**Kick-off: small six-axis robot arm**

Small machine shops, labs and technical schools ask us for an arm that loads machines and moves parts. They choose it from our catalogue and mount it themselves. We need an enclosed six-axis arm, 400 a year.

**Work.** It carries 10 kg at a reach of 920 mm, from the first axis to the centre of the wrist. The load's centre lies up to 80 mm beyond the tool face. It runs two shifts a day. Every axis turns at 200°/s or more. The arm turns at least 150° each way on its foot, and the upper arm leans at least 90° back and 120° forward from upright.

**Room.** It works between machine panels, so no part of the arm is wider than 270 mm. The base, with its sockets but without plugs, ends within 230 mm behind the first axis. The arm weighs 55 kg at most, for two fitters with a small hoist.

**Surroundings.** Dust and splashes, IP54. No lead or hose may hang outside the arm. Users need two 4 mm air lines and an eight-core signal line on the forearm.

**Safety.** The arm holds its pose when power fails. If control is lost at full speed, the first axis must still be stopped mechanically. A trapped person must be freed with the emergency stop latched; the cabinet can take an extra switch for this.

**Interfaces.** Our cabinet drives six 230 V servo motors, 2,350 W in all, and has 24 V for brakes. The pedestal has four M10 threads on a 184 mm square, and two 8 mm dowels 184 mm apart, 70 mm ahead of the centre. Tools centre on a 20 mm bore. They are held on a 54 mm circle with ten places 36° apart: eight M4 threads and, opposite each other, two 4 mm dowel holes.

**Our shop.** We build machines and cut metal. Hard tooling is out at this volume, and our boring head stops at 100 mm diameter.

## Design

**What the load asks of each joint**

The worst pose is the arm stretched out level. I size with the load's centre 100 mm beyond the tool face, 20 mm more than asked. The wrist centre is then 870 mm from the shoulder axis (J2) and the tool face another 96 mm, so the payload alone asks 98 N × 1.066 m = 105 N·m. The links and drives add about 97 N·m by my mass estimate, so J2 must hold 202 N·m. The elbow (J3) holds about 87 N·m. The wrist bend (J5) holds about 20 N·m, and so does the forearm roll (J4) when the tool points sideways. J1 lifts nothing and J6 almost nothing.

**Where the big motors go**

J2 decides the shape. A motor in line with J2 outside the shoulder would start at the reducer's outer face, 87 mm from the centre plane, and end 126 mm further out, at 213 mm. The width limit allows 135. Between the cheeks, the hub clears the saddle by less than 20 mm, so an 80 mm motor there would lift the whole shoulder by some 60 mm. The motor therefore lies inside the upper arm's hub, in line with its reducer.

J1 could have its motor straight below the reducer, but that blocks the only way for cables that does not wind them round the base. The motor stands 75 mm behind the axis, in a box at the rear, and drives a hollow reducer by belt. J4 has the same conflict and the same answer: its motor sits 61 mm below the axis. The J3 motor lies 173 mm down the upper arm, which brings its 1.5 kg nearer the shoulder. The J5 motor lies across the forearm. Only J6 has its motor in the wrist.

**Motors and reducers**

All joints use bought servo motors with brake and absolute encoder, and strain-wave reducers with their own crossed-roller bearing. I count 70 to 72% efficiency.

- J1: 750 W through 88:1 gives 147 N·m rated, all of it for acceleration.
- J2: 2.39 N·m × 120 × 0.715 = 205 N·m against 202. A ratio of 100:1 gives about 170, too little to raise that load within the motor's rating. The reducer's limit of 4,800 rpm then sets 240°/s.
- J3: 400 W through 107:1 gives 95 N·m against 87.
- J4: 200 W through 61:1 gives 27 N·m against 20.
- J5: 150 W through 84:1 gives 27 N·m, the reducer's own limit, against 20. A 100 W motor gives 19.
- J6: 100 W through 51:1 gives 11 N·m, enough for 10 kg held 110 mm off the axis.

The motors add up to 2,350 W. The J6 reducer's output has ten threads on a 54 mm circle, so the flange's fixing screws fit between the ten tool holes.

**Forks with one driven and one hollow side**

J2, J3 and J5 each sit in a fork. The reducer is on one side. On the other, a thin ball bearing runs on a hollow steel journal, which shares the side loads and lets the cables enter along the axis. The J2 journal's 105 mm bore also lets the motor out; its flange is 104 mm across the clipped corners.

The reducer's own bearing and a second one on the same line are sensitive to error. By my tolerance sum a journal can run 0.053 mm off, against 0.045 mm of room at mean sizes; at the limits the prongs bend to take up the rest with about 1 kN. Several pilots are wider than 100 mm, beyond the boring head, so they are milled and must be gauged.

**Links and covers**

The links are hollow, with bosses on both sides. At 400 a year, die casting is ruled out by its dies, and milling from solid cannot reach the closed rooms. Base, shoulder, upper arm, elbow, forearm and wrist are sand cast in A356, heat treated to T6 and milled. They part on the centre plane with 1.2° of draft and carry 2 mm of stock on machined faces. Nominal walls run from 7 mm in the base to 5 mm in the forearm.

Cast covers close the sides and the back of the elbow. Each is drawn down metal to metal on small lands, while its rim stands back 0.9 mm and squeezes a 1.5 mm foam gasket. Lip seals close the turning joints, and sealed ball bearings close the undriven side of each fork.

A turned 6061 tube joins J4 to the forearm. If it were cast in one with the forearm, the twelve reducer screws on a 62 mm circle would be hidden behind a 40 mm cable bore.

Motor plates are laser-cut steel, with slots for belt tension on the four belted joints. Journals, flange, sleeves and stops are turned. Gaskets and grommets are cut from sheet with simple dies.

**Stopping a runaway on J1**

J1 is limited to 240°/s, with a trip in its amplifier, at some cost in cycle time. At that speed and full reach I estimate 303 J: 174 in arm and load, 39 in the drive, and up to 90 added by the motor before it stops. A rigid stop would pass that into the castings as a shock. Instead, a steel dog under the shoulder meets a 19 mm pin of 42CrMo4 in the base, and the pin bends. Its plastic moment is 750 MPa × 19³/6 = 857 N·m, so 29° of bending takes 434 J. At 300°/s a runaway would bring 423 J and leave only 11 J in hand. The force at the dog's tip is 857 N·m / 0.038 m = 23 kN. The pin is replaced afterwards. A polyurethane sleeve takes light contacts.

**Leads that twist instead of bending at a plug**

The harness rises through a sleeve in the J1 reducer and enters J2, J3 and J5 through their journals. It is gripped on both sides of each joint that it crosses and laid untwisted at mid-range. J3 twists 465 mm of it by 137.5° each way, and J4 530 mm by 190°. At J2 the power leads have about 440 mm between their grips and make a loop of one turn under the cable-side cover, which closes as the arm leans back and opens as it leans forward.

A connector in the upper arm parts the harness, so the half that twists most can be renewed through the covers. Two air unions and the signal socket sit on top of the forearm.

Behind the rear plate are the encoder board and battery. A guarded button on that plate releases one brake, chosen by a key switch in the cabinet and fed ahead of the stop circuit.

**Building and servicing it**

The shoulder is lowered onto the base with its reducer fitted, and the J1 motor goes in from below. The upper arm drops between the cheeks; then come the J2 reducer from the drive side, and motor, journal and bearing from the cable side. The elbow follows with its reducer, journal and bearing, and the J3 motor goes into the upper arm from the drive side. The J4 reducer enters from the front, and its motor from the rear with the belt already hung on the pulley. Tube, forearm, wrist and the J6 cartridge come next, then the harness, zeroing and covers.

For service, the J3 and J5 belts lie under the drive-side covers, the J4 drive behind the elbow cover, and the J1 drive above the bottom plate.

**Check against the brief**

- 10 kg at 920 mm: met at rest by my mass estimate, where J2 asks 202 / 120 = 1.7 of its motor's 2.39 N·m; the reach is 50 + 870 mm.
- Two shifts: missed for full load at full reach. J2 has almost no continuous torque left for acceleration, and J3 only 95 − 87 = 8 N·m, so that pose needs a light duty cycle. The hub takes no larger motor frame. A longer 1 kW motor of the same frame gives 3.18 × 120 × 0.715 = 273 N·m, but its extra length needs a deeper cable-side cover, for which the width limit leaves some 17 mm, and it takes 2,600 W from the cabinet. Can yours supply that? J3's root-mean-square torque over a working cycle has to be worked out too, and its motor enlarged if that passes 95 N·m. The reducers' life at two shifts isn't worked out yet, nor the harness's life in twist tested.
- 200°/s: to be tested. The slowest axes, J1 and J2, are set for 240°/s, but the motors then run above their rated 3,000 rpm.
- Travel: met, with ±170° on J1 (150° asked), and 100° back and 135° forward on J2 (90° and 120°).
- Width: met, 242 mm of 270. Rear: met, 201 mm of 230 over the power socket.
- 55 kg: 48 kg estimated; to be weighed.
- IP54: to be tested.
- Inside leads and forearm services: met, with every lead run inside, and two 4 mm air unions and an eight-pole socket on the forearm. The J2 loop slides on its cover and must be checked for chafing.
- Holding without power: every motor has a brake; to be tested.
- J1 stop: to be tested. At 240°/s the pin has 434 − 303 = 131 J in hand. The dog, though, presses its socket in the shoulder with 173 MPa, above the casting's yield of 165; whether the socket holds must be worked out first, and the dog's shank lengthened if it doesn't.
- End stops on J2, J3 and J5: missed. The axes after J1 have software limits only, and on these three the castings meet some 3° to 12° past the range. Those three need rubber buffers there, whose size and load on the castings have to be worked out; J2 can spare 10° back and 15° forward for them, and J3 and J5 must give up some travel too, for which the brief sets no figure.
- Freeing a person: to be tested with the cabinet's new switch. A lifted J2 or J3 brake lets the arm drop, onto the person if he or she is beneath it, so a yellow label just above the button says to sling or prop the arm first, and the manual must say so too.
- Cabinet, pedestal and tool interfaces: met, with 2,350 W; four 11 mm holes on the 184 mm square and two 8 mm dowel holes 70 mm ahead; and a 20 mm bore with eight M4 threads and two 4 mm dowel holes on 54 mm.
- 400 a year without hard tooling: met in the choice of processes; not costed.

By an estimate still to be tested, the ring round the forearm's undriven bearing sees 63 MPa at J4's peak torque, against a yield of 165. But this load reverses all day, and sand-cast A356-T6 endures only about 60 MPa in fatigue, so the ring must be thickened or J4's peak torque cut. The thick bosses of shoulder and upper arm may hold shrinkage voids, so the first castings are X-rayed.

The model that follows has neither the buffers nor a larger J2 motor. The buffers, the forearm's ring and the dog's socket hold up its release; the J2 motor waits for your answer.

design.py (build123d, millimetres) builds the pieces and their assembly, and ends with product, the parts list, where each made piece names the folder of its shop programs. Its other words: bodies: what moves as one, the first standing still; joins: how the copies of a body hold; joints: a tree, each at 0 in the pose drawn; couples: gears, screws, belts and cables; cables: drawn only; order: each copy with the way it comes from, and how far; show: about six seconds of the product at work; stands: false if it is held, hung or bolted down; mounted: what a wall, door or bench holds; yearly: how many are made in a year; spec: the ratings, loads, sizes and flows of such a product; drives: what moves each axis; tools: tool points with their payload. Part 1 of 4:

FILE: design.py
"""Enclosed six-axis arm: 10 kg payload, 920 mm reach."""

import math
from bisect import bisect
from functools import cache
from itertools import accumulate
from typing import NamedTuple

from build123d import *


# ---------------------------------------------------------------- axes
J2_FORWARD, J2_HEIGHT = 50, 392
UPPER_ARM, ELBOW_OFFSET, FOREARM, FLANGE_OUT = 430, 45, 438, 96
ARM_LEAN, FOREARM_RISE = 16, 14

ARM = Pos(J2_FORWARD, 0, J2_HEIGHT) * Rot(0, -ARM_LEAN, 0)  # on J2, z toward J3
ELBOW = ARM * Pos(0, 0, UPPER_ARM) * Rot(0, ARM_LEAN - FOREARM_RISE, 0)  # on J3, x along the forearm
FORE = ELBOW * Pos(0, 0, ELBOW_OFFSET)  # on J4
WRIST = FORE * Pos(FOREARM, 0, 0)  # on J5, x toward the flange

X, Y, Z = Vector(1, 0, 0), Vector(0, 1, 0), Vector(0, 0, 1)  # +y is the drive side, -y the cable side
DRAFT = math.tan(math.radians(1.2))  # the housings part on y = 0
STOCK, PRINT = 2, 12  # on faces that are machined, and of a cover's core
COVER_WALL, GASKET, SEAM = 4, 1.5, 0.9  # a gasket of soft closed-cell foam (30 kPa) is squeezed to its seam's width when metal meets metal


# ---------------------------------------------------------------- sculpted bodies
def polar(centre, r, angle):
    return centre[0] + r * math.cos(math.radians(angle)), centre[1] + r * math.sin(math.radians(angle))


def arc(centre, r, start, end):
    """Points of an arc, for an outline."""
    steps = math.ceil(abs(end - start) / 25)
    return [polar(centre, r, start + (end - start) * k / steps) for k in range(steps + 1)]


def outline(points, soft=(0, -1), count=48):
    """A smooth side view through (x, z) points, anticlockwise: each station with its outward normal and the way its soft end is drawn out."""
    line, soft = Edge.make_spline([(x, 0, z) for x, z in points], periodic=True), Vector(soft[0], 0, soft[1]).normalized()
    normals = [Y.cross(line.tangent_at(k / count)) for k in range(count)]
    return [(line.position_at(k / count), n, soft * max(n.dot(soft), 0) ** 2) for k, n in enumerate(normals)]


def rim_spot(line, near, inset):
    """The point that lies `inset` inside an outline next to (x, z), and the way out from there."""
    steps = [(p + (q - p) * t, (n + (m - n) * t).normalized()) for (p, n, _), (q, m, _) in zip(line, line[1:] + line[:1]) for t in (k / 16 for k in range(16))]
    p, out = min(steps, key=lambda step: (step[0] - Vector(near[0], 0, near[1])).length)
    return Vector(*(round(v, 1) for v in p - out * inset)), out


def contour(line, y, inset, stretch=0, sink=0):
    """The outline at level y, set in; its soft end is stretched along the link and sunk in y."""
    points = [p - n * inset + end * stretch + Y * (y - sink * end.length) for p, n, end in line]
    half = len(points) // 2
    ways = [((points[k + 1] - points[k - 1]) * 8 - (points[k + 2] - points[k - 2])) / 12 for k in (0, half)]
    return Wire([Edge.make_spline(run, ends, parameters=list(range(half + 1)), scale=False) for run, ends in ((points[:half + 1], ways), (points[half:] + points[:1], ways[::-1]))])


def slab(line, *runs):
    """A solid across y through levels (y, inset, stretch, sink). Each run of levels is one smooth face, and runs meet in a crease."""
    wires = [[contour(line, *level) for level in run] for run in runs]
    sides = [face for run in wires for face in Shell.make_loft(run).faces()]
    return Solid(Shell([Face(wires[0][0]), *sides, Face(wires[-1][-1])])).fix()


def prism(line, inset, y0, y1):
    return Solid.extrude(Face(contour(line, y0, inset)), Y * (y1 - y0))


def both(*runs):
    """Runs of levels from y = 0 outward, with their mirror image before them."""
    return [*([(-level[0], *level[1:]) for level in run[::-1]] for run in runs[::-1]), *runs]


def even(rows, count, sizes):
    """Rows at even steps, on curves through the given ones that never overshoot; the first `sizes` columns are lengths."""
    steps = [math.hypot(b[0] - a[0], max(abs(v - u) for u, v in zip(a[1:sizes], b[1:sizes]))) for a, b in zip(rows, rows[1:])]
    rates = [[(v - u) / h for u, v in zip(a, b)] for a, b, h in zip(rows, rows[1:], steps)]
    slopes = [rates[0], *([2 * p * q / (p + q) if p * q > 0 else 0 for p, q in zip(a, b)] for a, b in zip(rates, rates[1:])), rates[-1]]
    run, out = [0, *accumulate(steps)], []
    for s in (run[-1] * i / (count - 1) for i in range(count)):
        k = min(bisect(run, s), len(steps)) - 1
        t, h = (s - run[k]) / steps[k], steps[k]
        out.append([(1 + 2 * t) * (1 - t) ** 2 * a + t * (1 - t) ** 2 * h * p + t * t * (3 - 2 * t) * b + t * t * (t - 1) * h * q for a, b, p, q in zip(rows[k], rows[k + 1], slopes[k], slopes[k + 1])])
    return out


def curve(point, count):
    """A spline through `count` even steps of point(t), t from 0 to 1."""
    fine = [point(k / 200) for k in range(201)]
    run = [0, *accumulate((b - a).length for a, b in zip(fine, fine[1:]))]
    spots = [(bisect(run, s := run[-1] * k / count) - 1, s) for k in range(1, count)]
    points = [fine[0], *(fine[i] + (fine[i + 1] - fine[i]) * ((s - run[i]) / (run[i + 1] - run[i])) for i, s in spots), fine[-1]]
    ways = [(b - a).normalized() * (run[-1] / count) for a, b in (fine[:2], fine[-2:])]
    return Edge.make_spline(points, ways, parameters=list(range(count + 1)), scale=False)


def full(angle, n):
    """A point of the unit superellipse: n = 2 is a circle, 6 nearly a square."""
    return [math.copysign(abs(v) ** (2 / n), v) if abs(v) > 1e-9 else 0 for v in (math.cos(angle), math.sin(angle))]


def barrel(rows, mid=0, count=16, at=Plane.XY):
    """A smooth solid along x through rows (x, bottom, top, half width, fullness below, fullness above), widest at z = mid, with draft from y = 0."""
    def section(x, z0, z1, half, below, above):
        def flank(way):
            def point(t):
                high, n = (z1 - mid, above) if t < 0.5 else (mid - z0, below)
                c, s = full(math.pi * t, n)
                return Vector(x, way * half * s, mid + c * (high - DRAFT * half * s * min(n - 2, 1)))
            return curve(point, 20)
        return at * Wire([flank(1), flank(-1)])
    return Solid.make_loft([section(*row) for row in even(rows, count, 4)])


def thinner(rows, wall):
    """The rows of the room inside a barrel."""
    def lean(k, i):
        a, b = rows[max(k - 1, 0)], rows[min(k + 1, len(rows) - 1)]
        return math.hypot(1, (b[i] - a[i]) / (b[0] - a[0]))
    return [(r[0], r[1] + wall * lean(k, 1), r[2] - wall * lean(k, 2), r[3] - wall * lean(k, 3), *r[4:]) for k, r in enumerate(rows)]


def block(x0, x1, y0, y1, z0, z1):
    return Solid.make_box(abs(x1 - x0), abs(y1 - y0), abs(z1 - z0), Plane((min(x0, x1), min(y0, y1), min(z0, z1))))


def rod(start, way, d, length):
    return Solid.make_cylinder(d / 2, length, Plane(start, z_dir=way))


def cone(start, way, d0, d1, length):
    return Solid.make_cone(d0 / 2, d1 / 2, length, Plane(start, z_dir=way))


def wedge(points, y0, y1):
    """A prism across y on (x, z) corners, which runs from the parting at y0 to y1 with draft."""
    face = Face(Wire.make_polygon([(x, y0, z) for x, z in points]))
    way = Y * (y1 - y0)
    return Solid.extrude_taper(face if face.normal_at().dot(way) > 0 else -face, way, math.degrees(math.atan(DRAFT)))


def pad(points, half):
    """The same to both sides of the parting."""
    return wedge(points, 0, half) + wedge(points, 0, -half)


def corners(x0, x1, z0, z1):
    return [(x0, z0), (x1, z0), (x1, z1), (x0, z1)]


def turned(profile, at=Plane.XY):
    """A solid of revolution about the plane's z from (radius, height) corners."""
    return at * Solid.revolve(Face(Wire.make_polygon([(r, 0, z) for r, z in profile])), 360, Axis.Z)


def blended_boss(d, straight, spread, sunk, at):
    """Its face lies on the plane, with a rounded rim; below the straight part it flares into the wall that it stands on."""
    r = d / 2
    face = Face(Wire.make_polygon([(x, 0, z) for x, z in ((0, 0), (r, 0), (r + 0.2, -straight), (r + spread, -sunk), (0, -sunk))]))
    for near, radius in (((r, 0, 0), 1), ((r, 0, -straight), 1.2 * straight)):
        face = face.fillet_2d(radius, [face.vertices().sort_by_distance(near)[0]])
    return at * Solid.revolve(face, 360, Axis.Z)


def zero_block(front, z, flare):
    """A block with rounded edges round the height z. Toward its root it spreads through rows (distance from the front, below, above, to each side)."""
    rows = [(front - back, z - below, z + above, ZERO_HALF + aside, 6, 6) for back, below, above, aside in flare]
    return barrel(rows, z, 8) & pad(corners(front - 40, front, z - 40, z + 40), 60)


def other_side(shape):
    return shape.mirror(Plane.XZ)


def cap(rod_, x0, x1, z0, z1, half):
    """A round flange with draft on its end faces."""
    return rod_ & pad(corners(x0, x1, z0, z1), half)


def round_box(x0, x1, y0, y1, z0, z1, r, axis):
    box = block(x0, x1, y0, y1, z0, z1)
    return box.fillet(r, box.edges().filter_by(axis))


def hull(*circles):
    """The face round two circles (x, y, r) on a plane."""
    (ax, ay, ar), (bx, by, br) = circles
    way, spread = math.degrees(math.atan2(by - ay, bx - ax)), math.degrees(math.acos((ar - br) / math.hypot(bx - ax, by - ay)))
    a, b = ([polar((x, y), r, way + k) for k in turns] for (x, y, r), turns in zip(circles, ((spread, 180, -spread), (-spread, 0, spread))))
    return Face(Wire([Edge.make_three_point_arc(*a), Edge.make_line(a[2], b[0]), Edge.make_three_point_arc(*b), Edge.make_line(b[2], a[0])]))


def rounded(points, r):
    """A face on (u, v) corners, all rounded."""
    face = Face(Wire.make_polygon(points))
    return face.fillet_2d(r, face.vertices())


def across(*at):
    """The plane across y at that point, looking to the drive side; its x is the link's."""
    return Plane(at, x_dir=X, z_dir=Y)


def side(way, y, x=0, z=0):
    """The same on either side, looking outward."""
    return Plane((x, way * y, z), x_dir=X, z_dir=Y * way)


def channel(floor, top, half, round_, blend):
    """The gap of a fork: all above a floor of (x, z) corners, which is rounded at them and blends into the sides."""
    face = Face(Wire.make_polygon([(x, -half, z) for x, z in (*floor, (floor[-1][0], top), (floor[0][0], top))]))
    ends = (floor[0][0], floor[-1][0])
    gap = Solid.extrude(face.fillet_2d(round_, [v for v in face.vertices() if min(ends) + 0.1 < v.X < max(ends) - 0.1]), Y * 2 * half)
    return gap.fillet(blend, [e for e in gap.edges() if abs(e.center().Y) > half - 0.1 and min(ends) + 0.1 < e.center().X < max(ends) - 0.1 and e.center().Z < top - 0.1])


def seam_face(piece, plane):
    """The largest face that a piece has on the plane, laid flat."""
    faces = [f for f in piece.faces().filter_by(GeomType.PLANE) if abs(plane.to_local_coords(f.center()).Z) < 0.01 and abs(f.normal_at().dot(plane.z_dir)) > 0.999]
    return plane.to_local_coords(max(faces, key=lambda f: f.area))


UPRIGHT = Plane((0, 0, 0), x_dir=Z, z_dir=-X)  # stands a barrel on end

# ---------------------------------------------------------------- machined features
PITCH = {3: 0.5, 4: 0.7, 5: 0.8, 6: 1, 8: 1.25, 10: 1.5}
CLEAR = {3: 3.4, 4: 4.5, 5: 5.5, 6: 6.6}
FINE = 0.75  # pitch of the M8 panel fittings
LEAD = 0.5  # lead-in chamfer
POINT, JOBBER_POINT = math.tan(math.radians(20)), math.tan(math.radians(31))  # of a 140 and a 118 degree drill
PLAY, SLIP = 0.02, 0.06  # the mean play round the pilots that line a joint up (H6 on h6), and off the other turned spigots
MARK_D, MARK_DEEP = 4, 2.5  # each axis from J2 on has a pair of zero holes, which a two-pin gauge bridges
BOTH = (1, -1)


class Seat(NamedTuple):
    """A round, flat-bottomed bore: `axis` points out of its mouth."""
    name: str
    at: Vector
    axis: Vector
    d: float
    depth: float
    lead: float = LEAD
    over: float = 0
    fit: bool = True

    def solids(self):
        r, c = self.d / 2, self.lead
        mouth = [(r, -c), (r + c + 0.2, 0.2)] if c else [(r, self.over + 0.01)]
        return [turned([(0, -self.depth), (r, -self.depth), *mouth, (0, mouth[-1][1])], Plane(self.at, z_dir=self.axis))]


class Undercut(NamedTuple):
    """A recess behind a narrower bore, for a disc cutter: `at` is the centre of its flank toward the mouth."""
    name: str
    at: Vector
    axis: Vector
    d: float
    width: float
    bore: float

    def solids(self):
        return [rod(self.at, -self.axis, self.d, self.width)]


class Dimple(NamedTuple):
    """The mark of a ball mill that is sunk to `at`."""
    name: str
    at: Vector
    axis: Vector
    d: float

    def solids(self):
        ball = rod(self.at, self.axis, self.d, self.d)
        return [ball.fillet(self.d / 2 - 0.01, [ball.edges().filter_by(GeomType.CIRCLE).sort_by_distance(self.at)[0]])]


class Holes(NamedTuple):
    """Drilled, tapped or reamed holes, of full size to `depth`."""
    name: str
    at: list
    axis: Vector
    d: float
    depth: float
    kind: str = "drilled"
    through: bool = True
    over: float = 0
    fine: bool = False
    point: float = POINT

    @property
    def pitch(self):
        return FINE if self.fine else PITCH[self.d]

    @property
    def drill(self):
        return round(self.d - 0.2, 1) if self.kind == "reamed" else round(self.d - (self.pitch if self.kind == "tapped" else 0), 2)

    @property
    def drilled_to(self):
        return self.depth + (0 if self.through or self.kind == "drilled" else 2.5 * self.pitch if self.kind == "tapped" else 1)

    def solids(self):
        r, pilot, end = self.d / 2, self.drill / 2, self.drilled_to
        bottom = [(0, -end)] if self.through else [(0, -end - pilot * self.point), *([(pilot, -end), (pilot, -self.depth)] if pilot < r else [])]
        hole = turned([*bottom, (r, -self.depth), (r, self.over + 0.01), (0, self.over + 0.01)])
        return [Plane(p, z_dir=self.axis) * hole for p in self.at]


class Pocket(NamedTuple):
    """A milled floor: `face` lies on it, and all over it is cleared to `height`."""
    name: str
    face: Face
    axis: Vector
    height: float

    def solids(self):
        return [Solid.extrude(self.face, self.axis * self.height)]


def tapped(name, at, axis, size, depth, through=False, **more):
    return Holes(name, at, axis, size, depth, "tapped", through, **more)


def zero_hole(n, at, axis, point=JOBBER_POINT):
    return Holes(f"J{n} zero hole", [at], axis.normalized(), MARK_D, MARK_DEEP, through=False, over=1, point=point)


def flat(name, plane, u0, u1, v0, v1, height):
    """A face that is milled right over."""
    return Pocket(name, plane * Face(Wire.make_polygon(corners(u0, u1, v0, v1))), plane.z_dir, height)


def cover_seat(plane, box, lands):
    """A cover is drawn down on its round lands (centre, diameter); its rim stands back by the seam, for the gasket."""
    rim = Face(Wire.make_polygon(corners(*box)), [Wire.make_circle(d / 2, Plane(plane.to_local_coords(p))) for p, d in lands])
    return [flat("lands", plane, *box, 8), Pocket("rim", plane.offset(-SEAM) * rim, plane.z_dir, SEAM + 1)]


def cut(*shapes):
    add(list(shapes), mode=Mode.SUBTRACT, clean=False)


def machine(features):
    """Cuts seats, pockets and holes from the part that is being built."""
    for feature in features:
        if not isinstance(feature, Holes):
            cut(*feature.solids())
    if holes := [solid for feature in features if isinstance(feature, Holes) for solid in feature.solids()]:
        cut(*holes)


def spaced(count, start=0):
    return [start + 360 * k / count for k in range(count)]


def circle(plane, pcd, angles, z=0):
    """The points of a bolt circle."""
    return [plane.from_local_coords((*polar((0, 0), pcd / 2, a), z)) for a in angles]


def around(centre, offsets, z=0):
    return [Vector(centre[0] + x, centre[1] + y, z) for x, y in offsets]


def shifted(points, by):
    return [p + by for p in points]


def revolve_profile(profile):
    """Turns (radius, height) corners about z, in the part that is being built."""
    with BuildSketch(Plane.XZ) as section:
        Polygon(*profile, align=None)
    revolve(section.sketch, Axis.Z)


def lathe(outside, inside):
    """The section of a turned piece: both lists run from the bottom up."""
    return [*outside, *inside[::-1]]


def solid_of(skin, core, features):
    """A casting: its outside, less its core, machined."""
    with BuildPart() as part:
        add(skin)
        cut(core)
        machine(features)
    return part.part


def mirror_of(piece):
    with BuildPart() as part:
        add(piece)
        mirror(about=Plane.XZ, mode=Mode.REPLACE)
    return part.part

# ---------------------------------------------------------------- bought drives
class Gear(NamedTuple):
    """A hat-type strain-wave unit. z = 0 is the circular spline's face, and the flexspline's flange lies toward +z."""
    size: int
    ratio: int
    spline_d: float
    flange_d: float
    spline_length: float
    flange_thick: float
    spline_pcd: float
    flange_pcd: float
    screw: int
    spline_holes: tuple
    flange_holes: tuple
    grams: int
    shaft_d: float  # the input shaft, or the bore for a motor's
    shaft_end: float
    hollow: float = 0
    covers: tuple = ()  # diameter and height of the end covers, on the spline and on the flange; each holds a bearing of the input shaft, and seals it
    motor_side: int = 1  # along z
    dowel: float = 0  # the length of the pins that clock its two faces; they are as thick as its screws
    dowel_angle: float = 0
    register: float = 1.2  # depth of the recess in the flange's back, which is as wide as the spline

    @property
    def length(self):
        return self.spline_length + self.flange_thick

    @property
    def mesh_r(self):
        return round(self.size * 1.27, 1)  # the size is the pitch diameter in tenths of an inch

    @property
    def thread(self):
        return 2.5 * self.screw + 1.5


class Motor(NamedTuple):
    """An AC servo motor with brake and encoder. z = 0 is its mounting face, the shaft points to +z and the plugs to +x."""
    watts: int
    frame: float
    length: float
    flange: float
    pilot: float
    pcd: float
    hole: float
    holes: tuple
    shaft_d: float
    shaft_length: float
    grams: int

    @property
    def plugs(self):
        """Where the encoder and the power lead enter, and their way in. The 80 frame has angled plugs on its encoder's cap, within its square."""
        if self.frame == 80:
            return [(Vector(self.frame / 2 - PLUG_OUT, way * ANGLED_PLUG, END_PLUG - self.length), Y * -way) for way in BOTH]
        small = self.frame < 50
        return [(Vector(self.frame / 2 + PLUG_OUT * small, y * self.frame, brake_start(self) if small else ENCODER / 2 - self.length), -X) for y in (-0.11, 0.11)]


class Stage(NamedTuple):
    """A timing belt stage (HTD)."""
    pitch: int
    motor_teeth: int
    gear_teeth: int
    belt_length: int

    def radius(self, teeth):
        return teeth * self.pitch / (2 * math.pi)

    def tip(self, teeth):
        return round(self.radius(teeth) - BELTS[self.pitch].under_cord, 2)

    @property
    def centres(self):
        a, b = self.radius(self.motor_teeth), self.radius(self.gear_teeth)
        free = self.belt_length - math.pi * (a + b)
        return round((free + math.sqrt(free ** 2 - 8 * (b - a) ** 2)) / 4, 1)


class Profile(NamedTuple):
    """The HTD groove (ISO 13050) by its root radius, depth and tip radius, and its belt."""
    root: float
    deep: float
    tip: float
    under_cord: float
    back: float
    width: float
    face: float
    set_screw: int


BELTS = {5: Profile(1.63, 2.2, 0.48, 0.57, 1.7, 12, 14, 4), 3: Profile(0.95, 1.28, 0.28, 0.38, 1.2, 9, 10, 3)}
KEYS = {8: (3, 1.2), 10: (3, 1.2), 14: (5, 2), 19: (6, 2.5), 30: (5, 2), 45: (6, 2.5)}  # width, and height over the shaft
RIM_THICK, RIM_OVER = 1.5, 2.5  # a pulley's flange
ENCODER, END_PLUG, PLUG_OUT, ANGLED_PLUG, PILOT_HEIGHT = 22, 7, 4.5, 10, 2.5
TWELVE = tuple(spaced(12, 15))

J1_GEAR = Gear(32, 80, 110, 142, 24, 18, 100, 132, 5, TWELVE, TWELVE, 3600, 45, -34, 36, ((82, 10), (114, 4)), -1, dowel=10)
J2_GEAR = Gear(32, 120, 110, 142, 24, 18, 100, 132, 5, tuple(a + b for a in spaced(4) for b in (-22.5, 0, 22.5)), TWELVE, 2950, 19, 21, motor_side=-1, dowel=10, dowel_angle=11.25)
J3_GEAR = Gear(25, 100, 85, 110, 22, 12, 77, 102, 4, TWELVE, TWELVE, 1900, 14, 61, 0, ((56, 7), (92, 9)), dowel=8)
J4_GEAR = Gear(20, 50, 70, 90, 18, 10, 62, 84, 3, TWELVE, TWELVE, 1200, 30, 61, 21, ((52, 7), (74, 10)), dowel=8)
J5_GEAR = Gear(17, 100, 60, 80, 15, 8, 54, 74, 3, TWELVE, TWELVE, 590, 10, 37.5, 0, ((40, 5), (66, 2)), dowel=8)  # the flat type, with a short cup
J6_GEAR = Gear(17, 50, 60, 80, 22, 8, 54, 74, 3, tuple(spaced(10)), (45, 75, 105, 135, 225, 255, 285, 315), 570, 8, 13, register=2.5)
MOTOR_750 = Motor(750, 80, 126, 8, 70, 90, 6, tuple(spaced(4, 45)), 19, 35, 2900)
MOTOR_400 = Motor(400, 60, 114, 7, 50, 70, 5.5, tuple(spaced(4, 45)), 14, 30, 1500)
MOTOR_200 = Motor(200, 60, 97, 7, 50, 70, 5.5, tuple(spaced(4, 45)), 14, 30, 1150)
MOTOR_150 = Motor(150, 40, 103, 5, 30, 46, 4.3, (45, 225), 8, 22, 700)
MOTOR_100 = Motor(100, 40, 91, 5, 30, 46, 4.3, (45, 225), 8, 22, 600)
J1_STAGE, J3_STAGE, J4_STAGE, J5_STAGE = Stage(5, 40, 44, 360), Stage(5, 34, 36, 530), Stage(3, 40, 48, 255), Stage(3, 36, 30, 390)
END_SCREW = {19: 5, 8: 3}  # the thread in a motor shaft's end
END_WALL, COVER_HUB, TOP_COVER = 3, 11, J1_GEAR.covers[1][1]  # of a wave generator's hub; the length of an end cover's bearing and seal
O_RINGS = {J2_GEAR: (86, 116, MOTOR_750.pilot, 1.5), J6_GEAR: (45, 64, MOTOR_100.pilot, 1)}  # the open units: bores on the spline's face, on the flange's and round the motor's pilot, and the cord
GROOVE = 0.78  # depth over cord

# where the drives sit, each in its link's frame
J1_AT = Plane((0, 0, 182), x_dir=X, z_dir=Z)
J2_AT, J3_AT, J5_AT = across(0, 45, 0), across(0, 46, 0), across(0, 29, 0)
J2_ON_SHOULDER, J3_ON_ARM, J5_ON_FOREARM = across(J2_FORWARD, J2_AT.origin.Y, J2_HEIGHT), across(0, J3_AT.origin.Y, UPPER_ARM), across(FOREARM, J5_AT.origin.Y, 0)
J4_AT = Plane((114, 0, 0), x_dir=Z, z_dir=-X)
J4_ON_ELBOW = Plane(J4_AT.origin + Z * ELBOW_OFFSET, x_dir=Z, z_dir=-X)
J6_AT = Plane((86, 0, 0), x_dir=Y, z_dir=-X)
J3_BELT_LEAN = 12.6
J3_DOWN = -Z.rotate(Axis.Y, J3_BELT_LEAN)
J1_MOTOR_AT = Plane((-J1_STAGE.centres, 0, 140), x_dir=X, z_dir=Z)
J2_MOTOR_AT = Plane((0, 31, 0), x_dir=-Z, z_dir=Y)
J3_MOTOR_AT = Plane(Vector(0, 78, UPPER_ARM) + J3_DOWN * J3_STAGE.centres, x_dir=J3_DOWN, z_dir=Y)
J4_MOTOR_AT = Plane((37, 0, ELBOW_OFFSET - J4_STAGE.centres), x_dir=Z, z_dir=X)
J5_MOTOR_AT = Plane((FOREARM - J5_STAGE.centres, 44, 0), x_dir=-X, z_dir=Y)
J6_MOTOR_AT = Plane((51, 0, 0), x_dir=-Y, z_dir=X)
BELT_OUT = {J1_STAGE: 16.5, J3_STAGE: 20.5, J4_STAGE: 23, J5_STAGE: 16.5}  # the belt's middle, from the motor's face


def spline_points(gear, at, z=0):
    return circle(at, gear.spline_pcd, gear.spline_holes, z)


def flange_points(gear, at, z):
    return circle(at, gear.flange_pcd, gear.flange_holes, z)


def dowel_point(gear, at, on_spline, z=0):
    return circle(at, gear.spline_pcd if on_spline else gear.flange_pcd, [gear.dowel_angle * on_spline], z)[0]


def spline_dowel(gear, at, through=0):
    """The link's reamed hole for the pin in the spline's face."""
    return Holes("spline dowel", [dowel_point(gear, at, True)], at.z_dir, gear.screw, through or gear.dowel / 2, "reamed", bool(through))


def flange_dowel(gear, at, z):
    """The same for the flange, which lies on the link with its face at z."""
    return Holes("flange dowel", [dowel_point(gear, at, False, z)], at.z_dir * (1 if z < gear.length else -1), gear.screw, gear.dowel / 2, "reamed", False)


def pilot_groove(gear):
    """Diameter and depth of the recess for the O-ring round a motor's pilot."""
    *_, bore, cord = O_RINGS[gear]
    return bore + 2.8 * cord, GROOVE * cord


def motor_points(motor, at, z=0):
    return circle(at, motor.pcd, motor.holes, z)


def key(d, z0, z1, play=0.0):
    wide, high = KEYS[d]
    return block(d / 2 - 1, d / 2 + high + 5 * play, -wide / 2 - play / 2, wide / 2 + play / 2, z0, z1)


def o_groove(gear, which, z, way):
    bore, cord = O_RINGS[gear][which], O_RINGS[gear][-1]
    return turned(corners(bore / 2 - 0.2 * cord, bore / 2 + 1.2 * cord, z, z + way * GROOVE * cord))


@cache
def make_circular_spline(gear):
    """With the inner ring of the crossed-roller bearing, and its end cover; teeth and rollers are not drawn."""
    r, race, top = gear.spline_d / 2, gear.spline_length + 1.5, gear.length - gear.register - 2
    with BuildPart() as part:
        revolve_profile([(gear.mesh_r + 0.1, 0), (r - LEAD, 0), (r, LEAD), (r, race), (r + 2.5, (race + top) / 2), (r, top), (gear.mesh_r + 1.5, top), (gear.mesh_r + 1.5, gear.size / 2), (gear.mesh_r + 0.1, gear.size / 2)])
        if gear.covers:
            (d, high), bore = gear.covers[0], gear.shaft_d / 2 + 0.05
            end = [(bore, -high)] if gear.hollow else [(bore, 1 - high), (0, 1 - high), (0, -high)]
            revolve_profile([(bore, 1.5), *end, (d / 2, -high), (d / 2, 0), (gear.mesh_r + 1, 0), (gear.mesh_r + 1, 1.5)])
        if gear.dowel:
            cut(rod(dowel_point(gear, Plane.XY, True), Z, gear.screw + PLAY, gear.dowel / 2 + 1))
        if gear in O_RINGS:
            cut(o_groove(gear, 0, 0, 1))
        machine([tapped("output", spline_points(gear, Plane.XY), -Z, gear.screw, gear.thread, True)])
    return part.part


@cache
def make_flexspline(gear):
    """With the bearing's outer ring, and its end cover."""
    r, outer, race, cup = gear.spline_d / 2 + 0.05, gear.flange_d / 2, gear.spline_length + 1.5, gear.mesh_r
    recess, floor, top = gear.spline_d / 2, gear.length - gear.register, gear.length - gear.register - 2
    with BuildPart() as part:
        revolve_profile([(r, gear.spline_length), (outer - LEAD, gear.spline_length), (outer, gear.spline_length + LEAD), (outer, gear.length), (recess, gear.length), (recess, floor),
                         (cup - 0.8, floor), (cup - 0.8, 2), (cup, 2), (cup, floor - 1), (r, floor - 1), (r, top), (r + 2.5, (race + top) / 2), (r, race)])
        if gear.covers:
            (d, high), bore = gear.covers[1], gear.shaft_d / 2 + 0.05
            revolve_profile(corners(bore, d / 2, gear.length - 0.5, gear.length + high))
            revolve_profile(corners(bore, bore + 6, gear.length + high - COVER_HUB, gear.length))
        if gear.dowel:
            cut(rod(dowel_point(gear, Plane.XY, False, gear.spline_length), Z, gear.screw + PLAY, gear.flange_thick))
        if gear in O_RINGS:
            cut(o_groove(gear, 1, gear.length, -1))
        machine([Holes("flange", flange_points(gear, Plane.XY, gear.length), Z, CLEAR[gear.screw], gear.flange_thick)])
    return part.part


@cache
def make_wave_generator(gear):
    """Cam and thin bearing, 0.5 below the cup's rim, on its input shaft or with a hub for the motor's; the Oldham coupling in that hub is not drawn."""
    near, far, r = 2.5, 2.5 + round(gear.size * 0.4), gear.shaft_d / 2
    with BuildPart() as part:
        revolve_profile(corners(0, gear.mesh_r - 0.85, near, far))
        if gear.covers:
            ends = (gear.shaft_end, gear.length + TOP_COVER - 1) if gear.shaft_end < 0 else ((0.5 if gear.hollow else 1.5) - gear.covers[0][1], gear.shaft_end)
            revolve_profile(corners(0, r, *ends))
            add(key(gear.shaft_d, *((gear.shaft_end + 1, gear.shaft_end + 15) if gear.shaft_end < 0 else (gear.shaft_end - 10, gear.shaft_end - 1))))
            if gear.hollow:
                cut(rod((0, 0, -50), Z, gear.hollow, 150))
        else:
            way = gear.motor_side
            mouth, closed = (near if way < 0 else gear.length - 3), gear.shaft_end - way * END_WALL
            revolve_profile(corners(0, r + 6, min(mouth, closed, far), max(mouth, closed)))
            cut(rod((0, 0, gear.shaft_end), Z * way, gear.shaft_d + 0.02, 40), key(gear.shaft_d, gear.shaft_end, gear.shaft_end + way * 40, 0.02), rod((0, 0, -1), Z, CLEAR[END_SCREW[gear.shaft_d]], 50))
            cut(rod((0, 0, closed), Z * -way, 2 * r + 4, 20))
    return part.part


def motor_section(motor):
    with BuildSketch() as section:
        Rectangle(motor.frame, motor.frame)
        Circle(0.575 * motor.frame, mode=Mode.INTERSECT)
        with PolarLocations(motor.pcd / 2, 4, 45):
            Circle(motor.hole / 2 + 2.2, mode=Mode.SUBTRACT)
    return section.sketch


def brake_start(motor):
    return round(0.45 * motor.frame) + ENCODER - motor.length


def rotor_profile(motor, air=0.0):
    r, core = motor.shaft_d / 2 + air / 10, 0.25 * motor.frame + air
    return [(0, ENCODER / 2 - motor.length - air), (r, ENCODER / 2 - motor.length - air), (r, brake_start(motor) + 6 - air), (core, brake_start(motor) + 6 - air),
            (core, -motor.flange - 5 + air), (r, -motor.flange - 5 + air), (r, motor.shaft_length), (0, motor.shaft_length)]


@cache
def make_stator(motor):
    with BuildPart() as part:
        with BuildSketch():
            Rectangle(motor.frame, motor.frame)
            Circle(motor.pcd / 2 + motor.hole / 2 + (4 if motor.frame > 50 else 1.8), mode=Mode.INTERSECT)
        extrude(amount=-motor.flange)
        extrude(motor_section(motor), brake_start(motor))
        revolve_profile(corners(0, motor.pilot / 2 - 0.01, 0, PILOT_HEIGHT))
        if motor.frame < 50:
            add([block(motor.frame / 2, p.X, p.Y - 3.6, p.Y + 3.6, p.Z, p.Z + 6) for p, _ in motor.plugs])
        cut(turned(rotor_profile(motor, 0.4)))
        machine([Holes("flange", motor_points(motor, Plane.XY), Z, motor.hole, motor.flange)])
    return part.part


@cache
def make_brake(motor):
    with BuildPart() as part:
        extrude(motor_section(motor).moved(Pos(0, 0, brake_start(motor))), ENCODER - motor.length - brake_start(motor))
        if motor.frame < 50:
            add([block(motor.frame / 2, p.X, p.Y - 3.6, p.Y + 3.6, brake_start(motor), p.Z - 6) for p, _ in motor.plugs])
        cut(turned(rotor_profile(motor, 0.4)))
    return part.part


@cache
def make_encoder(motor):
    with BuildPart() as part:
        r = 0.38 * motor.frame if motor.frame > 50 else 18
        revolve_profile([(0, -motor.length), (r - 2, -motor.length), (r, 2 - motor.length), (r, ENCODER - motor.length), (0, ENCODER - motor.length)])
        if motor.frame == 60:
            add([block(r - 4, p.X, p.Y - 5.5, p.Y + 5.5, p.Z - 7, p.Z + 7) for p, _ in motor.plugs])
        if motor.frame == 80:
            add([block(r - 4, p.X + PLUG_OUT, p.Y, -way.Y, p.Z - 5, p.Z + 5) for p, way in motor.plugs])
        cut(turned(rotor_profile(motor, 0.4)))
    return part.part


@cache
def make_rotor(motor):
    """With its parallel key."""
    with BuildPart() as part:
        revolve_profile(rotor_profile(motor))
        add(key(motor.shaft_d, motor.shaft_length / 3, motor.shaft_length - 1))
        if size := END_SCREW.get(motor.shaft_d):
            machine([tapped("end", [Z * motor.shaft_length], Z, size, 2.5 * size + 1.5, True)])
    return part.part


@cache
def make_belt(stage):
    """Its back, lying on the tips of both pulleys; the teeth are not drawn."""
    belt = BELTS[stage.pitch]
    loop = [hull((0, 0, stage.tip(stage.motor_teeth) + more), (stage.centres, 0, stage.tip(stage.gear_teeth) + more)) for more in (belt.back, 0)]
    with BuildPart() as part:
        extrude(loop[0] - loop[1], belt.width / 2, both=True)
    return part.part


@cache
def make_bearing_ring(idler, inner):
    bore, outside, width = idler.bore, idler.outside, idler.width
    split, land = (bore + outside) / 4 - (outside - bore) / 10 + 0.05 * (not inner), outside / 2 - 1.5
    race = [(split, 0.3), (split, 0.3 * width), (split + 2, width / 2), (split, 0.7 * width), (split, width - 0.3)]
    with BuildPart() as part:
        if inner:
            revolve_profile([(bore / 2, 0.4), (bore / 2 + 0.4, 0), (split, 0), *race[1:-1], (split, width), (bore / 2, width)])
        else:
            revolve_profile([*race[::-1], (land, 0.3), (land, 0), (outside / 2 - 0.6, 0), (outside / 2, 0.6), (outside / 2, width), (land, width), (land, width - 0.3)])
    return part.part


@cache
def make_seal(shaft, bore, width):
    """A radial lip seal, with the lip drawn 0.1 into its shaft."""
    lip, case = shaft / 2 - 0.1, bore / 2
    with BuildPart() as part:
        revolve_profile([(lip + 0.5, 0), (case, 0), (case, width), (case - 0.8, width), (case - 0.8, 1), (lip + 1.2, 1), (lip + 1, 0.8 * width), (lip, 0.8 * width), (lip, 0.6 * width)])
    return part.part


@cache
def make_o_ring(bore, cord):
    with BuildPart() as part:
        Torus((bore + cord) / 2, cord / 2)
    return part.part


RING_THICK, RING_DEEP = 1.5, 1  # a snap ring, and its groove


@cache
def make_snap_ring(shaft):
    with BuildPart() as part:
        revolve_profile(corners(shaft / 2 - RING_DEEP, shaft / 2 + 1.5, 0, RING_THICK))
        cut(block(0, shaft, -2, 2, -1, 3))
    return part.part


# ---------------------------------------------------------------- bought pulleys
class Pulley(NamedTuple):
    """z = 0 is the middle of its teeth, and its first flange lies toward -z."""
    stage: Stage
    teeth: int
    bore: float
    flanges: int = 1

    @property
    def belt(self):
        return BELTS[self.stage.pitch]

    @property
    def tip(self):
        return self.stage.tip(self.teeth)

    @property
    def set_hole(self):
        return tapped("set screw", [Y * self.tip], Y, self.belt.set_screw, self.tip - self.bore / 2 + 1, True)


PULLEYS = {
    "J1 motor pulley": Pulley(J1_STAGE, J1_STAGE.motor_teeth, MOTOR_750.shaft_d), "J1 input pulley": Pulley(J1_STAGE, J1_STAGE.gear_teeth, J1_GEAR.shaft_d),
    "J3 motor pulley": Pulley(J3_STAGE, J3_STAGE.motor_teeth, MOTOR_400.shaft_d), "J3 input pulley": Pulley(J3_STAGE, J3_STAGE.gear_teeth, J3_GEAR.shaft_d),
    "J4 motor pulley": Pulley(J4_STAGE, J4_STAGE.motor_teeth, MOTOR_200.shaft_d, 2), "J4 input pulley": Pulley(J4_STAGE, J4_STAGE.gear_teeth, J4_GEAR.shaft_d),
    "J5 motor pulley": Pulley(J5_STAGE, J5_STAGE.motor_teeth, MOTOR_150.shaft_d), "J5 input pulley": Pulley(J5_STAGE, J5_STAGE.gear_teeth, J5_GEAR.shaft_d),
}


@cache
def make_pulley(name):
    pulley = PULLEYS[name]
    half, r = pulley.belt.face / 2, pulley.bore / 2 + 0.01
    with BuildPart() as part:
        with BuildSketch() as teeth:
            Circle(pulley.tip)
            with PolarLocations(pulley.tip - pulley.belt.deep + pulley.belt.root, pulley.teeth):
                Circle(pulley.belt.root, mode=Mode.SUBTRACT)
            fillet([v for v in teeth.vertices() if math.hypot(v.X, v.Y) > pulley.tip - 0.01], pulley.belt.tip)
        extrude(teeth.sketch, half, both=True)
        for way in (-1, 1)[:pulley.flanges]:
            revolve_profile(corners(0, round(pulley.tip + RIM_OVER), way * (half + RIM_THICK), way * half))
        end = half + RIM_THICK * (pulley.flanges - 1)
        cut(turned([(0, -half - RIM_THICK), (r, -half - RIM_THICK), (r, end - LEAD), (r + LEAD, end), (0, end)]))
        cut(key(pulley.bore, -20, 20, 0.02))
        machine([pulley.set_hole])
    return part.part


# ---------------------------------------------------------------- the idle side of each fork
class Idler(NamedTuple):
    """A hollow journal that is bolted to the inner link, and its thin ball bearing in the prong. Heights are measured outward from y = 0."""
    name: str
    bore: float
    outside: float
    width: float
    grams: int
    flange_d: float
    floor: float
    thick: float
    screw: int
    pcd: float
    count: int
    hollow: float
    opening: float  # in the link, for the driver that reaches the reducer's screws

    @property
    def start(self):
        return self.floor + self.thick + self.screw + 1

    @property
    def end(self):
        return self.start + self.width

    def points(self, y):
        return circle(side(-1, y), self.pcd, spaced(self.count, 180 / self.count))

    def housing(self, centre, boss, inner):
        """What the prong has for it, from the boss to its inner face: an H7 bore with an O-ring, which keeps the outer ring from creeping and shuts the gap round it."""
        bore = self.outside + PLAY
        return [Seat("bearing", centre - Y * boss, -Y, bore, boss - inner + 1),
                Undercut("O-ring groove", centre - Y * (self.end - (self.width - IDLE_GROOVE) / 2), -Y, self.outside + 2 * GROOVE * IDLE_CORD, IDLE_GROOVE, bore)]

    def seats(self, face, inner, through=True):
        """What the inner link has for it; `face` is the link's side, and `inner` that wall's inside."""
        return [Seat("journal pilot", -Y * face, -Y, self.flange_d, face - self.floor), Seat("opening", -Y * self.floor, -Y, self.opening, self.floor - inner + 1, fit=False),
                tapped("journal", self.points(self.floor), -Y, self.screw, self.floor - inner + 0.1, through)]


J2_IDLER = Idler("6822", 110, 140, 16, 500, 134, 43, 8, 4, 124, 8, 105, 112)  # the J2 motor comes out through this journal
J3_IDLER = Idler("6817", 85, 110, 13, 270, 106, 44, 6, 4, 97, 6, 77, 86)
J5_IDLER = Idler("6812", 60, 78, 10, 100, 76, 31.5, 4, 3, 69, 6, 53, 61)
# The far bore of each link is cut from a probed zero (0.01 off at most), the journal sits in its link without play (H6 on k5, 0.011 off at most) and the spline in its pilot (0.022):
# a journal runs 0.053 off its seat at worst, and under 0.03 as a rule. The reducer's flange is screwed tight last, with the bearing in, so the play in its pilot is room, not error:
# with the H7 seat and the C3 bearing that makes 0.045 at mean sizes. What is left at the limits, the prongs take up with about 1 kN.
TIGHT, IDLE_CORD, IDLE_GROOVE = 0.02, 1.5, 2  # in the inner ring (k5), which the snap ring keeps; the O-ring on the outer ring, which is free only along the axis, and its groove's width


def journal_profile(idler):
    """Outside and inside, from the flange up."""
    r, flange, hollow, groove = (idler.bore + TIGHT) / 2, idler.flange_d / 2, idler.hollow / 2, idler.end + RING_THICK + 0.1
    outside = [(flange - LEAD, idler.floor), (flange, idler.floor + LEAD), (flange, idler.floor + idler.thick), (r + 1.5, idler.floor + idler.thick), (r + 1.5, idler.start), (r, idler.start), (r, groove + 1), (r - LEAD, groove + 1 + LEAD)]
    return outside, [(hollow + 1, idler.floor), (hollow, idler.floor + 1), (hollow, groove + LEAD), (hollow + 1, groove + 1 + LEAD)], (idler.bore / 2 - RING_DEEP, idler.end, groove)


def journal_holes(idler):
    """Its screws; the wall is closed, and a worn bearing is drawn by a puller that grips between its balls."""
    return [Holes("flange", circle(Plane.XY, idler.pcd, spaced(idler.count, 180 / idler.count), idler.floor + idler.thick), Z, CLEAR[idler.screw], idler.thick)]


@cache
def make_journal(idler):
    outside, inside, (root, z0, z1) = journal_profile(idler)
    with BuildPart() as part:
        revolve_profile(lathe(outside, inside))
        cut(turned(corners(root, root + 2, z0, z1)))
        machine(journal_holes(idler))
    return part.part


def reducer_seats(gear, at, mouth, seal, inner, thread, through=False):
    """What a prong has for its reducer: from the boss at y = `mouth` to its inner face."""
    floor, centre = at.origin.Y + gear.spline_length, at.origin - Y * at.origin.Y
    return [Seat("reducer pilot", centre + Y * mouth, Y, gear.flange_d + PLAY, mouth - floor), Seat("lip seal", centre + Y * floor, Y, seal[1], floor - inner - SEAL_LIP),
            Seat("spline clearance", centre + Y * (inner + SEAL_LIP), Y, gear.spline_d + 2, SEAL_LIP + 1, 0, fit=False), tapped("reducer", flange_points(gear, at, gear.spline_length), Y, gear.screw, thread, through),
            flange_dowel(gear, at, gear.spline_length)]


SEAL_LIP = 2  # the shoulder that a seal stops on

# ---------------------------------------------------------------- base
FOOT, FOOT_THICK, FOOT_BOLTS, FOOT_HOLE, RELIEF, RELIEF_DEEP = 206, 15.5, 184, 11, 84, 2.5
BASE_WALL, BASE_TOP, LIP_D, LIP_HIGH = 7, 198, 226, 5
BASE_ROWS = [(z, -r, r, r, n, n) for z, r, n in ((10, 101.5, 3), (60, 103.5, 2.55), (110, 106, 2.2), (160, 108, 2), (180, 109, 2), (195, 111.5, 2))]
BOX_REAR, BOX_HALF, BOX_BOTTOM, BOX_TOP, BOX_ROUND = -168, 72, 5, 196.5, 10
ZERO_HALF, ZERO_HOLES, BASE_ZERO, SHOULDER_ZERO = 14, 15, (118, 190), (134, 206.5)  # the zeroing blocks: front, and the height of their holes
BASE_ZERO_FLARE = [(14, 10, 7, 6), (8, 7, 6.5, 1.5), (2, 6, 6, 0), (-0.5, 5, 5, -1.5)]
SHOULDER_ZERO_FLARE = [(23, 9.5, 17, 20), (16, 9.5, 10.5, 8), (9, 9.5, 7.5, 2), (2, 9.5, 6.5, 0), (-0.5, 9, 5, -1.5)]
SIDE_PAD, SIDE_HOLES, SIDE_HOLES_Z = [(-45, 12), (45, 12), (31, 24), (-31, 24)], 35, 11.5
ROUNDEL_AT, ROUNDEL_D = (-133, 66), 28

BULKHEAD, COLLAR_D, COLLAR_TOP, J1_SEAL = 172, 170, 216, (J1_GEAR.flange_d, 156, 7)
J1_PLATE_THICK, J1_POSTS = 6, [(x, y) for x in (-40, 40) for y in (-52, 52)]
J1_POST_END = J1_MOTOR_AT.origin.Z + J1_PLATE_THICK
FLOOR_SEAT, FLOOR_TOP, HATCH_RIM, REBATE = 10, 18, 12, 4  # the plates' gaskets lie in rebates inside their screws
HATCH_SCREWS = [Vector(x, y, FLOOR_SEAT) for x, half in ((85.5, 30), (36, 85.5), (-36, 85.5), (-129.5, 30)) for y in (-half, half)]
PANEL_SCREWS = [Vector(BOX_REAR, y, z) for y in (-59.5, 59.5) for z in (27, 101, 177)]
PANEL_WALL, PANEL_WINDOW = 9, (52, 28, 174)  # half width, bottom, top
BOLT_SEAT, FOOT_DOWELS = (18, 14.5), [Vector(70, way * FOOT_BOLTS / 2, 0) for way in BOTH]  # diameter and height of the spot faces
FLUTE_R, FLUTE_OUT, FLUTE_TOP, BOX_BLEND = 30, 138, 152, 10  # the barrel is hollowed over the front bolts, and blends into the box over the rear ones
FOOT_CORNER, FOOT_BLEND = 10, [(14, 4.5), (17, 2), (20, 0.6), (24, -0.6)]  # the corners' radius; height, and how far the barrel flares there
# The J1 stop: a steel dog under the skirt meets the buffer on a tough pin 0.6 degrees past the range. J1's amplifier trips at 240 degrees a second. A runaway at that speed and full reach, with 10 kg at 100 from the flange, brings 174 J in arm and load
# and 39 J in the drive, and the motor's peak torque adds up to 90 J on the way: 303 J. The pin (750 MPa, 857 N m fully plastic) takes 434 J in bending 29 degrees, which its well allows.
# That is 13 degrees of J1 and 23 kN on the dog (310 of the 525 N m that it bears), which still catches by 9. Pin and dog press their sockets with 156 and 173 MPa; the pin is renewed afterwards
STOP_RADIUS, STOP_ANGLE, STOP_D, STOP_SHANK, STOP_ROOT, STOP_TOP, STOP_RIB = 95, 141, 19, 60, 168, 218, 33
STOP_BUFFER, STOP_WELL, STOP_STEPS = (14, 18, 14), 21, [(STOP_ROOT, 5.5), (182, 12)]  # bore, outside, length; width; each floor of the well, and its degrees to either side
DOG_HALF, DOG_TIP, DOG_SEAT, DOG_SHANK, DOG_COLLAR = 6.5, 206, 221.5, 30, 2  # half its thickness over the flats, and its heights
STOP_AT, DOG_AT = Vector(*polar((0, 0), STOP_RADIUS, STOP_ANGLE), STOP_ROOT), Plane((*polar((0, 0), STOP_RADIUS + 1, STOP_ANGLE - 180), DOG_SEAT), x_dir=X.rotate(Axis.Z, STOP_ANGLE - 180), z_dir=-Z)
BASE_EARTH = Vector(-142, 0, 166)  # on a boss that hangs from the roof of the box
REAR = Plane((BOX_REAR, 0, 0), x_dir=-Y, z_dir=-X)  # its y is the height


def hatch(grow):
    """The opening in the floor, for the J1 motor."""
    with BuildSketch() as sketch:
        RectangleRounded(156 + 2 * grow, 156 + 2 * grow, 38 + grow)
        with Locations((-80, 0)):
            RectangleRounded(84 + 2 * grow, 96 + 2 * grow, 12 + grow)
        fillet([v for v in sketch.vertices() if abs(abs(v.Y) - 48 - grow) < 0.01 and -95 < v.X], 14 - grow / 2)
    return sketch.sketch.face()


def panel_window(grow):
    """The opening behind the connector plate."""
    half, bottom, top = PANEL_WINDOW
    return rounded(corners(-half - grow, half + grow, bottom - grow, top + grow), 10 + grow)


def stop_well(width, z, swing):
    with BuildSketch(Plane.XY.offset(z)) as sketch:
        SlotArc(Edge.make_circle(STOP_RADIUS, start_angle=STOP_ANGLE - swing, end_angle=STOP_ANGLE + swing), width)
    return sketch.sketch.face()


def flutes(grow):
    return [rod(p, Z, 2 * (FLUTE_R + grow), FLUTE_TOP) for p in circle(Plane.XY, 2 * FLUTE_OUT, (-45, 45))]


@cache
def base_skin():
    half, lean = FOOT / 2, DRAFT * FOOT / 2
    foot = pad(corners(-half - lean / 2, half + lean / 2, -STOCK - lean, FOOT_THICK + lean), half)
    foot = foot.fillet(FOOT_CORNER, [e for e in foot.edges() if abs(e.center().Y) > half - 1 and abs(e.tangent_at(0).Z) > 0.9])
    box = pad(corners(BOX_REAR - STOCK - DRAFT * BOX_HALF, -60, BOX_BOTTOM, BOX_TOP), BOX_HALF)
    box = box.fillet(BOX_ROUND, [e for e in box.edges() if abs(e.center().Y) > BOX_HALF - 1 and abs(e.tangent_at(0).X) > 0.9])
    lip = cap(rod((0, 0, 180), Z, LIP_D, 40), -130, 130, BASE_TOP - LIP_HIGH - 2, BASE_TOP + STOCK + DRAFT * LIP_D / 2, LIP_D / 2 + 1)
    collar = cap(rod((0, 0, 180), Z, COLLAR_D, 60), -130, 130, 190, COLLAR_TOP + 2 * STOCK, COLLAR_D / 2 + 1)
    zero = zero_block(*BASE_ZERO, BASE_ZERO_FLARE)
    roundel = cone((ROUNDEL_AT[0], 1 - BOX_HALF, ROUNDEL_AT[1]), -Y, ROUNDEL_D + 2, ROUNDEL_D - 2, 2.5)
    body = barrel(BASE_ROWS, count=9, at=UPRIGHT) + box
    body = body.fillet(BOX_BLEND, [e for e in body.edges() if abs(abs(e.center().Y) - BOX_HALF) < 0.1 and abs(e.tangent_at(0.5).Z) > 0.9 and e.center().X > -half])
    (z0, _, _, r0, n0, _), (z1, _, _, r1, n1, _) = BASE_ROWS[:2]
    rows = [(z, r0 + (r1 - r0) * (t := (z - z0) / (z1 - z0)) + out, n0 + (n1 - n0) * t) for z, out in FOOT_BLEND]
    flare = barrel([(z, -r, r, r, n, n) for z, r, n in rows], count=6, at=UPRIGHT) & pad(corners(-half - lean / 3, half + lean / 3, 0, 40), half - 0.5)
    return (body - flutes(0)) + (flare - flutes(-1.5)) + foot + pad(SIDE_PAD, half) + lip + collar + zero + roundel


@cache
def base_core():
    """The room inside, with its prints."""
    roof, half = BASE_TOP - 9, BOX_HALF - BASE_WALL
    room = (barrel(thinner(BASE_ROWS, BASE_WALL), count=9, at=UPRIGHT) & block(-200, 200, -200, 200, FLOOR_TOP, roof)) - [flute.translate(Z * 10) for flute in flutes(BASE_WALL - 1)]
    box = block(BOX_REAR + PANEL_WALL, -60, -half, half, FLOOR_TOP, roof - 2)
    room += box.fillet(5, box.edges())
    room -= turned([(0, BULKHEAD - STOCK), (62, BULKHEAD - STOCK), (80, roof + 1), (0, roof + 1)])
    room -= [cone((x, y, J1_POST_END - STOCK), Z, 15, 20, 50) for x, y in J1_POSTS]
    room -= [round_box(-30, 30, way * 85, way * 110, FLOOR_TOP - 5, 22, 3, Axis.X) for way in (-1, 1)]
    room -= [Solid.extrude(stop_well(STOP_WELL + 10, z - 5, swing), Z * 30) for z, swing in STOP_STEPS]
    room -= Plane(STOP_AT - Z * (STOP_SHANK + 1), x_dir=X.rotate(Axis.Z, STOP_ANGLE), z_dir=Z) * Solid.extrude(hull((0, 0, STOP_RIB / 2), (15, 0, STOP_RIB / 2 + 2)), Z * STOP_SHANK)
    room -= [round_box(BASE_EARTH.X - STOCK, BASE_EARTH.X + 13, -6, 6, BASE_EARTH.Z - 6, BASE_TOP, 4, Axis.X), *(rod(p, X, 13, 13) for p in PANEL_SCREWS), *(rod(p * 1.02, Z, 17, 13) for p in HATCH_SCREWS)]
    room += rod((-J1_STAGE.centres, 0, 160), Z, 29, 19)
    floor, mouth = J1_AT.origin.Z + STOCK, BASE_TOP + STOCK
    bore = turned([(0, 160), (43, 160), (43, floor), (J1_GEAR.spline_d / 2 - STOCK, floor), (J1_GEAR.spline_d / 2 - STOCK, mouth), (72, mouth), (72, 250), (0, 250)])
    below = Solid.extrude(hatch(0).moved(Pos(0, 0, -30)), Z * (31 + FLOOR_TOP))
    behind = round_box(BOX_REAR - 30, BOX_REAR + 12, -PANEL_WINDOW[0], PANEL_WINDOW[0], *PANEL_WINDOW[1:], 10, Axis.X)
    return room + (bore & pad(corners(-99, 99, 150, 245), 80)) + below + behind


def base_features():
    under, half = Plane((0, 0, 0), x_dir=X, z_dir=-Z), FOOT / 2 + 15
    groove, seal_floor = under.offset(-RELIEF_DEEP), COLLAR_TOP - J1_SEAL[2] - 1
    bolts = [Vector(x, y, 0) * (FOOT_BOLTS / 2) for x in BOTH for y in BOTH]
    return [
        flat("feet", under, -half, half, -half, half, 6),
        flat("relief along", groove, -half, half, -RELIEF / 2, RELIEF / 2, RELIEF_DEEP),
        flat("relief across", groove, -RELIEF / 2, RELIEF / 2, -half, half, RELIEF_DEEP),
        Pocket("bottom plate seat", hatch(HATCH_RIM).moved(Pos(0, 0, FLOOR_SEAT)), -Z, FLOOR_SEAT),
        Pocket("bottom rebate", hatch(REBATE).moved(Pos(0, 0, FLOOR_SEAT + SEAM)), -Z, SEAM + 0.5),
        *(Seat("motor post", Vector(x, y, J1_POST_END - STOCK), -Z, 20, STOCK, 0, fit=False) for x, y in J1_POSTS),
        Seat("J1 screw face", Z * (BULKHEAD - STOCK), -Z, 112, STOCK, 0, fit=False),
        Holes("foot bolts, M10", bolts, -Z, FOOT_HOLE, FOOT_THICK + 2.5),
        Holes("foot dowels", FOOT_DOWELS, -Z, 8, 9, "reamed", False),
        tapped("bottom plate", HATCH_SCREWS, -Z, 4, 7.2),
        tapped("J1 motor plate", [Vector(x, y, J1_POST_END) for x, y in J1_POSTS], -Z, 5, 12),
        flat("collar", Plane.XY.offset(COLLAR_TOP), -90, 90, -90, 90, 5),
        Pocket("top", Face(Wire.make_circle(LIP_D / 2 + 10), [Wire.make_circle(COLLAR_D / 2 - 1)]).moved(Pos(0, 0, BASE_TOP)), Z, COLLAR_TOP - BASE_TOP),
        Seat("J1 seal", Z * COLLAR_TOP, Z, J1_SEAL[1], COLLAR_TOP - seal_floor),
        Seat("J1 screw room", Z * seal_floor, Z, J1_GEAR.flange_d + 6, seal_floor - BASE_TOP, 0, fit=False),
        Seat("J1 spline pilot", Z * BASE_TOP, Z, J1_GEAR.spline_d + PLAY, BASE_TOP - J1_AT.origin.Z),
        Holes("J1 spline", spline_points(J1_GEAR, J1_AT), Z, CLEAR[5], J1_AT.origin.Z - BULKHEAD),
        spline_dowel(J1_GEAR, J1_AT),
        *(Pocket("stop well", stop_well(STOP_WELL, z, swing), Z, BASE_TOP - z) for z, swing in STOP_STEPS[::-1]),
        Holes("stop pin", [STOP_AT], Z, STOP_D, STOP_SHANK + 3, "reamed", False, over=BASE_TOP - STOP_ROOT),
        *(Seat("bolt seat", p + Z * (FOOT_THICK + 1), Z, BOLT_SEAT[0], FOOT_THICK + 1 - BOLT_SEAT[1], 0, fit=False) for p in bolts),
        flat("connector plate seat", REAR, -90, 90, 0, 205, 5),
        Pocket("rear rebate", REAR.offset(-SEAM) * panel_window(REBATE), -X, SEAM + 0.5),
        Seat("earth face", BASE_EARTH - X * STOCK, -X, 16, STOCK, 0, fit=False),
        tapped("earth", [BASE_EARTH], -X, 4, 7.2, over=STOCK),
        tapped("connector plate", PANEL_SCREWS, -X, 4, 7.2),
        tapped("zeroing block", [Vector(BASE_ZERO[0], y * ZERO_HOLES / 2, BASE_ZERO[1]) for y in (-1, 1)], X, 4, 7),
        *(tapped("side pad", [Vector(x * SIDE_HOLES / 2, way * FOOT / 2, SIDE_HOLES_Z) for x in (-1, 1)], Y * way, 8, 8) for way in (-1, 1)),
    ]


@cache
def make_base():
    return solid_of(base_skin(), base_core(), base_features())


def stop_shank(length, stock):
    """It is ground for a press fit, and ends in a collar on z = 0."""
    shank = (STOP_D + 0.04) / 2 + stock
    return [(STOP_D / 2 - 1, -length), (shank, 1 - length + stock), (shank, 0), (STOP_WELL / 2 - 0.25, 0)]


def stop_pin_profile(stock=0):
    """z = 0 is the floor of its well."""
    r, shank, neck, top = STOP_D / 2, stop_shank(STOP_SHANK, stock), STOP_BUFFER[0] / 2, STOP_TOP - STOP_ROOT
    step = top - STOP_BUFFER[2]
    return [*shank, (shank[-1][0], 1), (r, 3), (r, step), (neck, step), (neck, top - LEAD), (neck - LEAD, top)], [(0, -STOP_SHANK), (0, top)]


def stop_dog_profile(stock=0):
    """It hangs from the shoulder's floor."""
    r, shank, top = STOP_D / 2, stop_shank(DOG_SHANK, stock), DOG_SEAT - DOG_TIP
    return [*shank, (shank[-1][0], DOG_COLLAR), (r, DOG_COLLAR), (r, top - LEAD), (r - LEAD, top)], [(0, -DOG_SHANK), (0, top)]


def stop_dog_flats():
    """They meet the buffer, and the press holds them along the radius."""
    return [Pocket("flat", Pos(0, 0, DOG_COLLAR) * rounded(corners(-25, 25, way * DOG_HALF, way * 30), 10), Z, DOG_SEAT - DOG_TIP) for way in BOTH]


@cache
def make_stop_dog():
    with BuildPart() as part:
        revolve_profile(lathe(*stop_dog_profile()))
        machine(stop_dog_flats())
    return part.part


@cache
def make_stop_pin():
    with BuildPart() as part:
        revolve_profile(lathe(*stop_pin_profile()))
    return part.part


# ---------------------------------------------------------------- shoulder
SKIRT_BOTTOM, CHEEK_R, CHEEK_INNER, CHEEK_SEAM, SHOULDER_WALL = 200, 82, 53, 86, 7
J2_CENTRE = Vector(J2_FORWARD, 0, J2_HEIGHT)
# height; rear and front on y = 0; y of the crease and of the crown; how far rear and front fall back at the crease; fullness of the cheek
CHEEK_ROWS = [(194, -121, 121, 88.5, 121, 38.5, 38.5, 2), (235, -121, 119, 88.5, 121, 38.5, 37, 2), (270, -114, 113, 89, 120.5, 32, 26, 2.1),
              (305, -94, 109, 90, 119.5, 17, 10, 2.4), (340, -71, 119, 93, 118, 7, 4, 3), (368, -55, 129.5, 96, 117, 3, 2.4, 3.6)]
# round the top: angle, radius toward the rear, crease, crown, fullness
CHEEK_TOP = [(0, 92, 97, 116, 4.2), (18, 84, 97, 114, 4.6), (36, 82, 96, 111, 4.4), (54, 82, 94.5, 106, 3.6), (70, 82, 93, 99, 2.8), (81, 82, 92.2, 94, 2.2), (88, 82, 92, 92.3, 2)]
BEVEL, BEVEL_ARC, WAIST_DROP, WAIST_R = 6, (-19, 140), 45, 50  # on the cheeks' inner edges; it runs out in the waist
SADDLE = [(160, 116), (103, 268), (66, 297), (33, 304), (-35, 277), (-150, 232)]
UNDER_R, UNDER_TOP, SHELF, J1_BOSS_TOP, J2_BOSS = 108, 220, 232, 243, 74
J2_SEAL = (J2_GEAR.spline_d, 120, 5)
# Each cover is drawn onto three lands that enclose its gasket's centre: at the two rear ones by cone-point screws on mushroom studs, at the front one by a rod that ties both covers together
STUDS, STUD_D, STUD_NECK, STUD_LONG, STUD_LOCK, TAKE_UP = [(-33, 381), (-70, 266)], 10, 7, 11, 8, 0.5
LOCK_FACE_D, LOCK_FACES, LOCK_FACE_DEEP = 6, (11.5, 18.5), 5  # the cone screws' holes start on spot faces in the sloping rear wall, so far behind each stud
TIE, TIE_SIZE, TIE_LENGTH, TIE_THREAD, TIE_NUT, TIE_BOSS = (72, 266), 5, 190, 7.5, 91, 70  # it is screwed into the cable cover, and its nut is sunk in the drive cover
CHEEK_LANDS, CHEEK_LAND_D = [*((x - 3, z) for x, z in STUDS), TIE], 14
CHEEK_CLIPS, CHEEK_EARTH, CLIP_BOSS = [(-40, 312), (80, 300)], (15, 303), 70
J2_MARK = X.rotate(Axis.Y, -74)
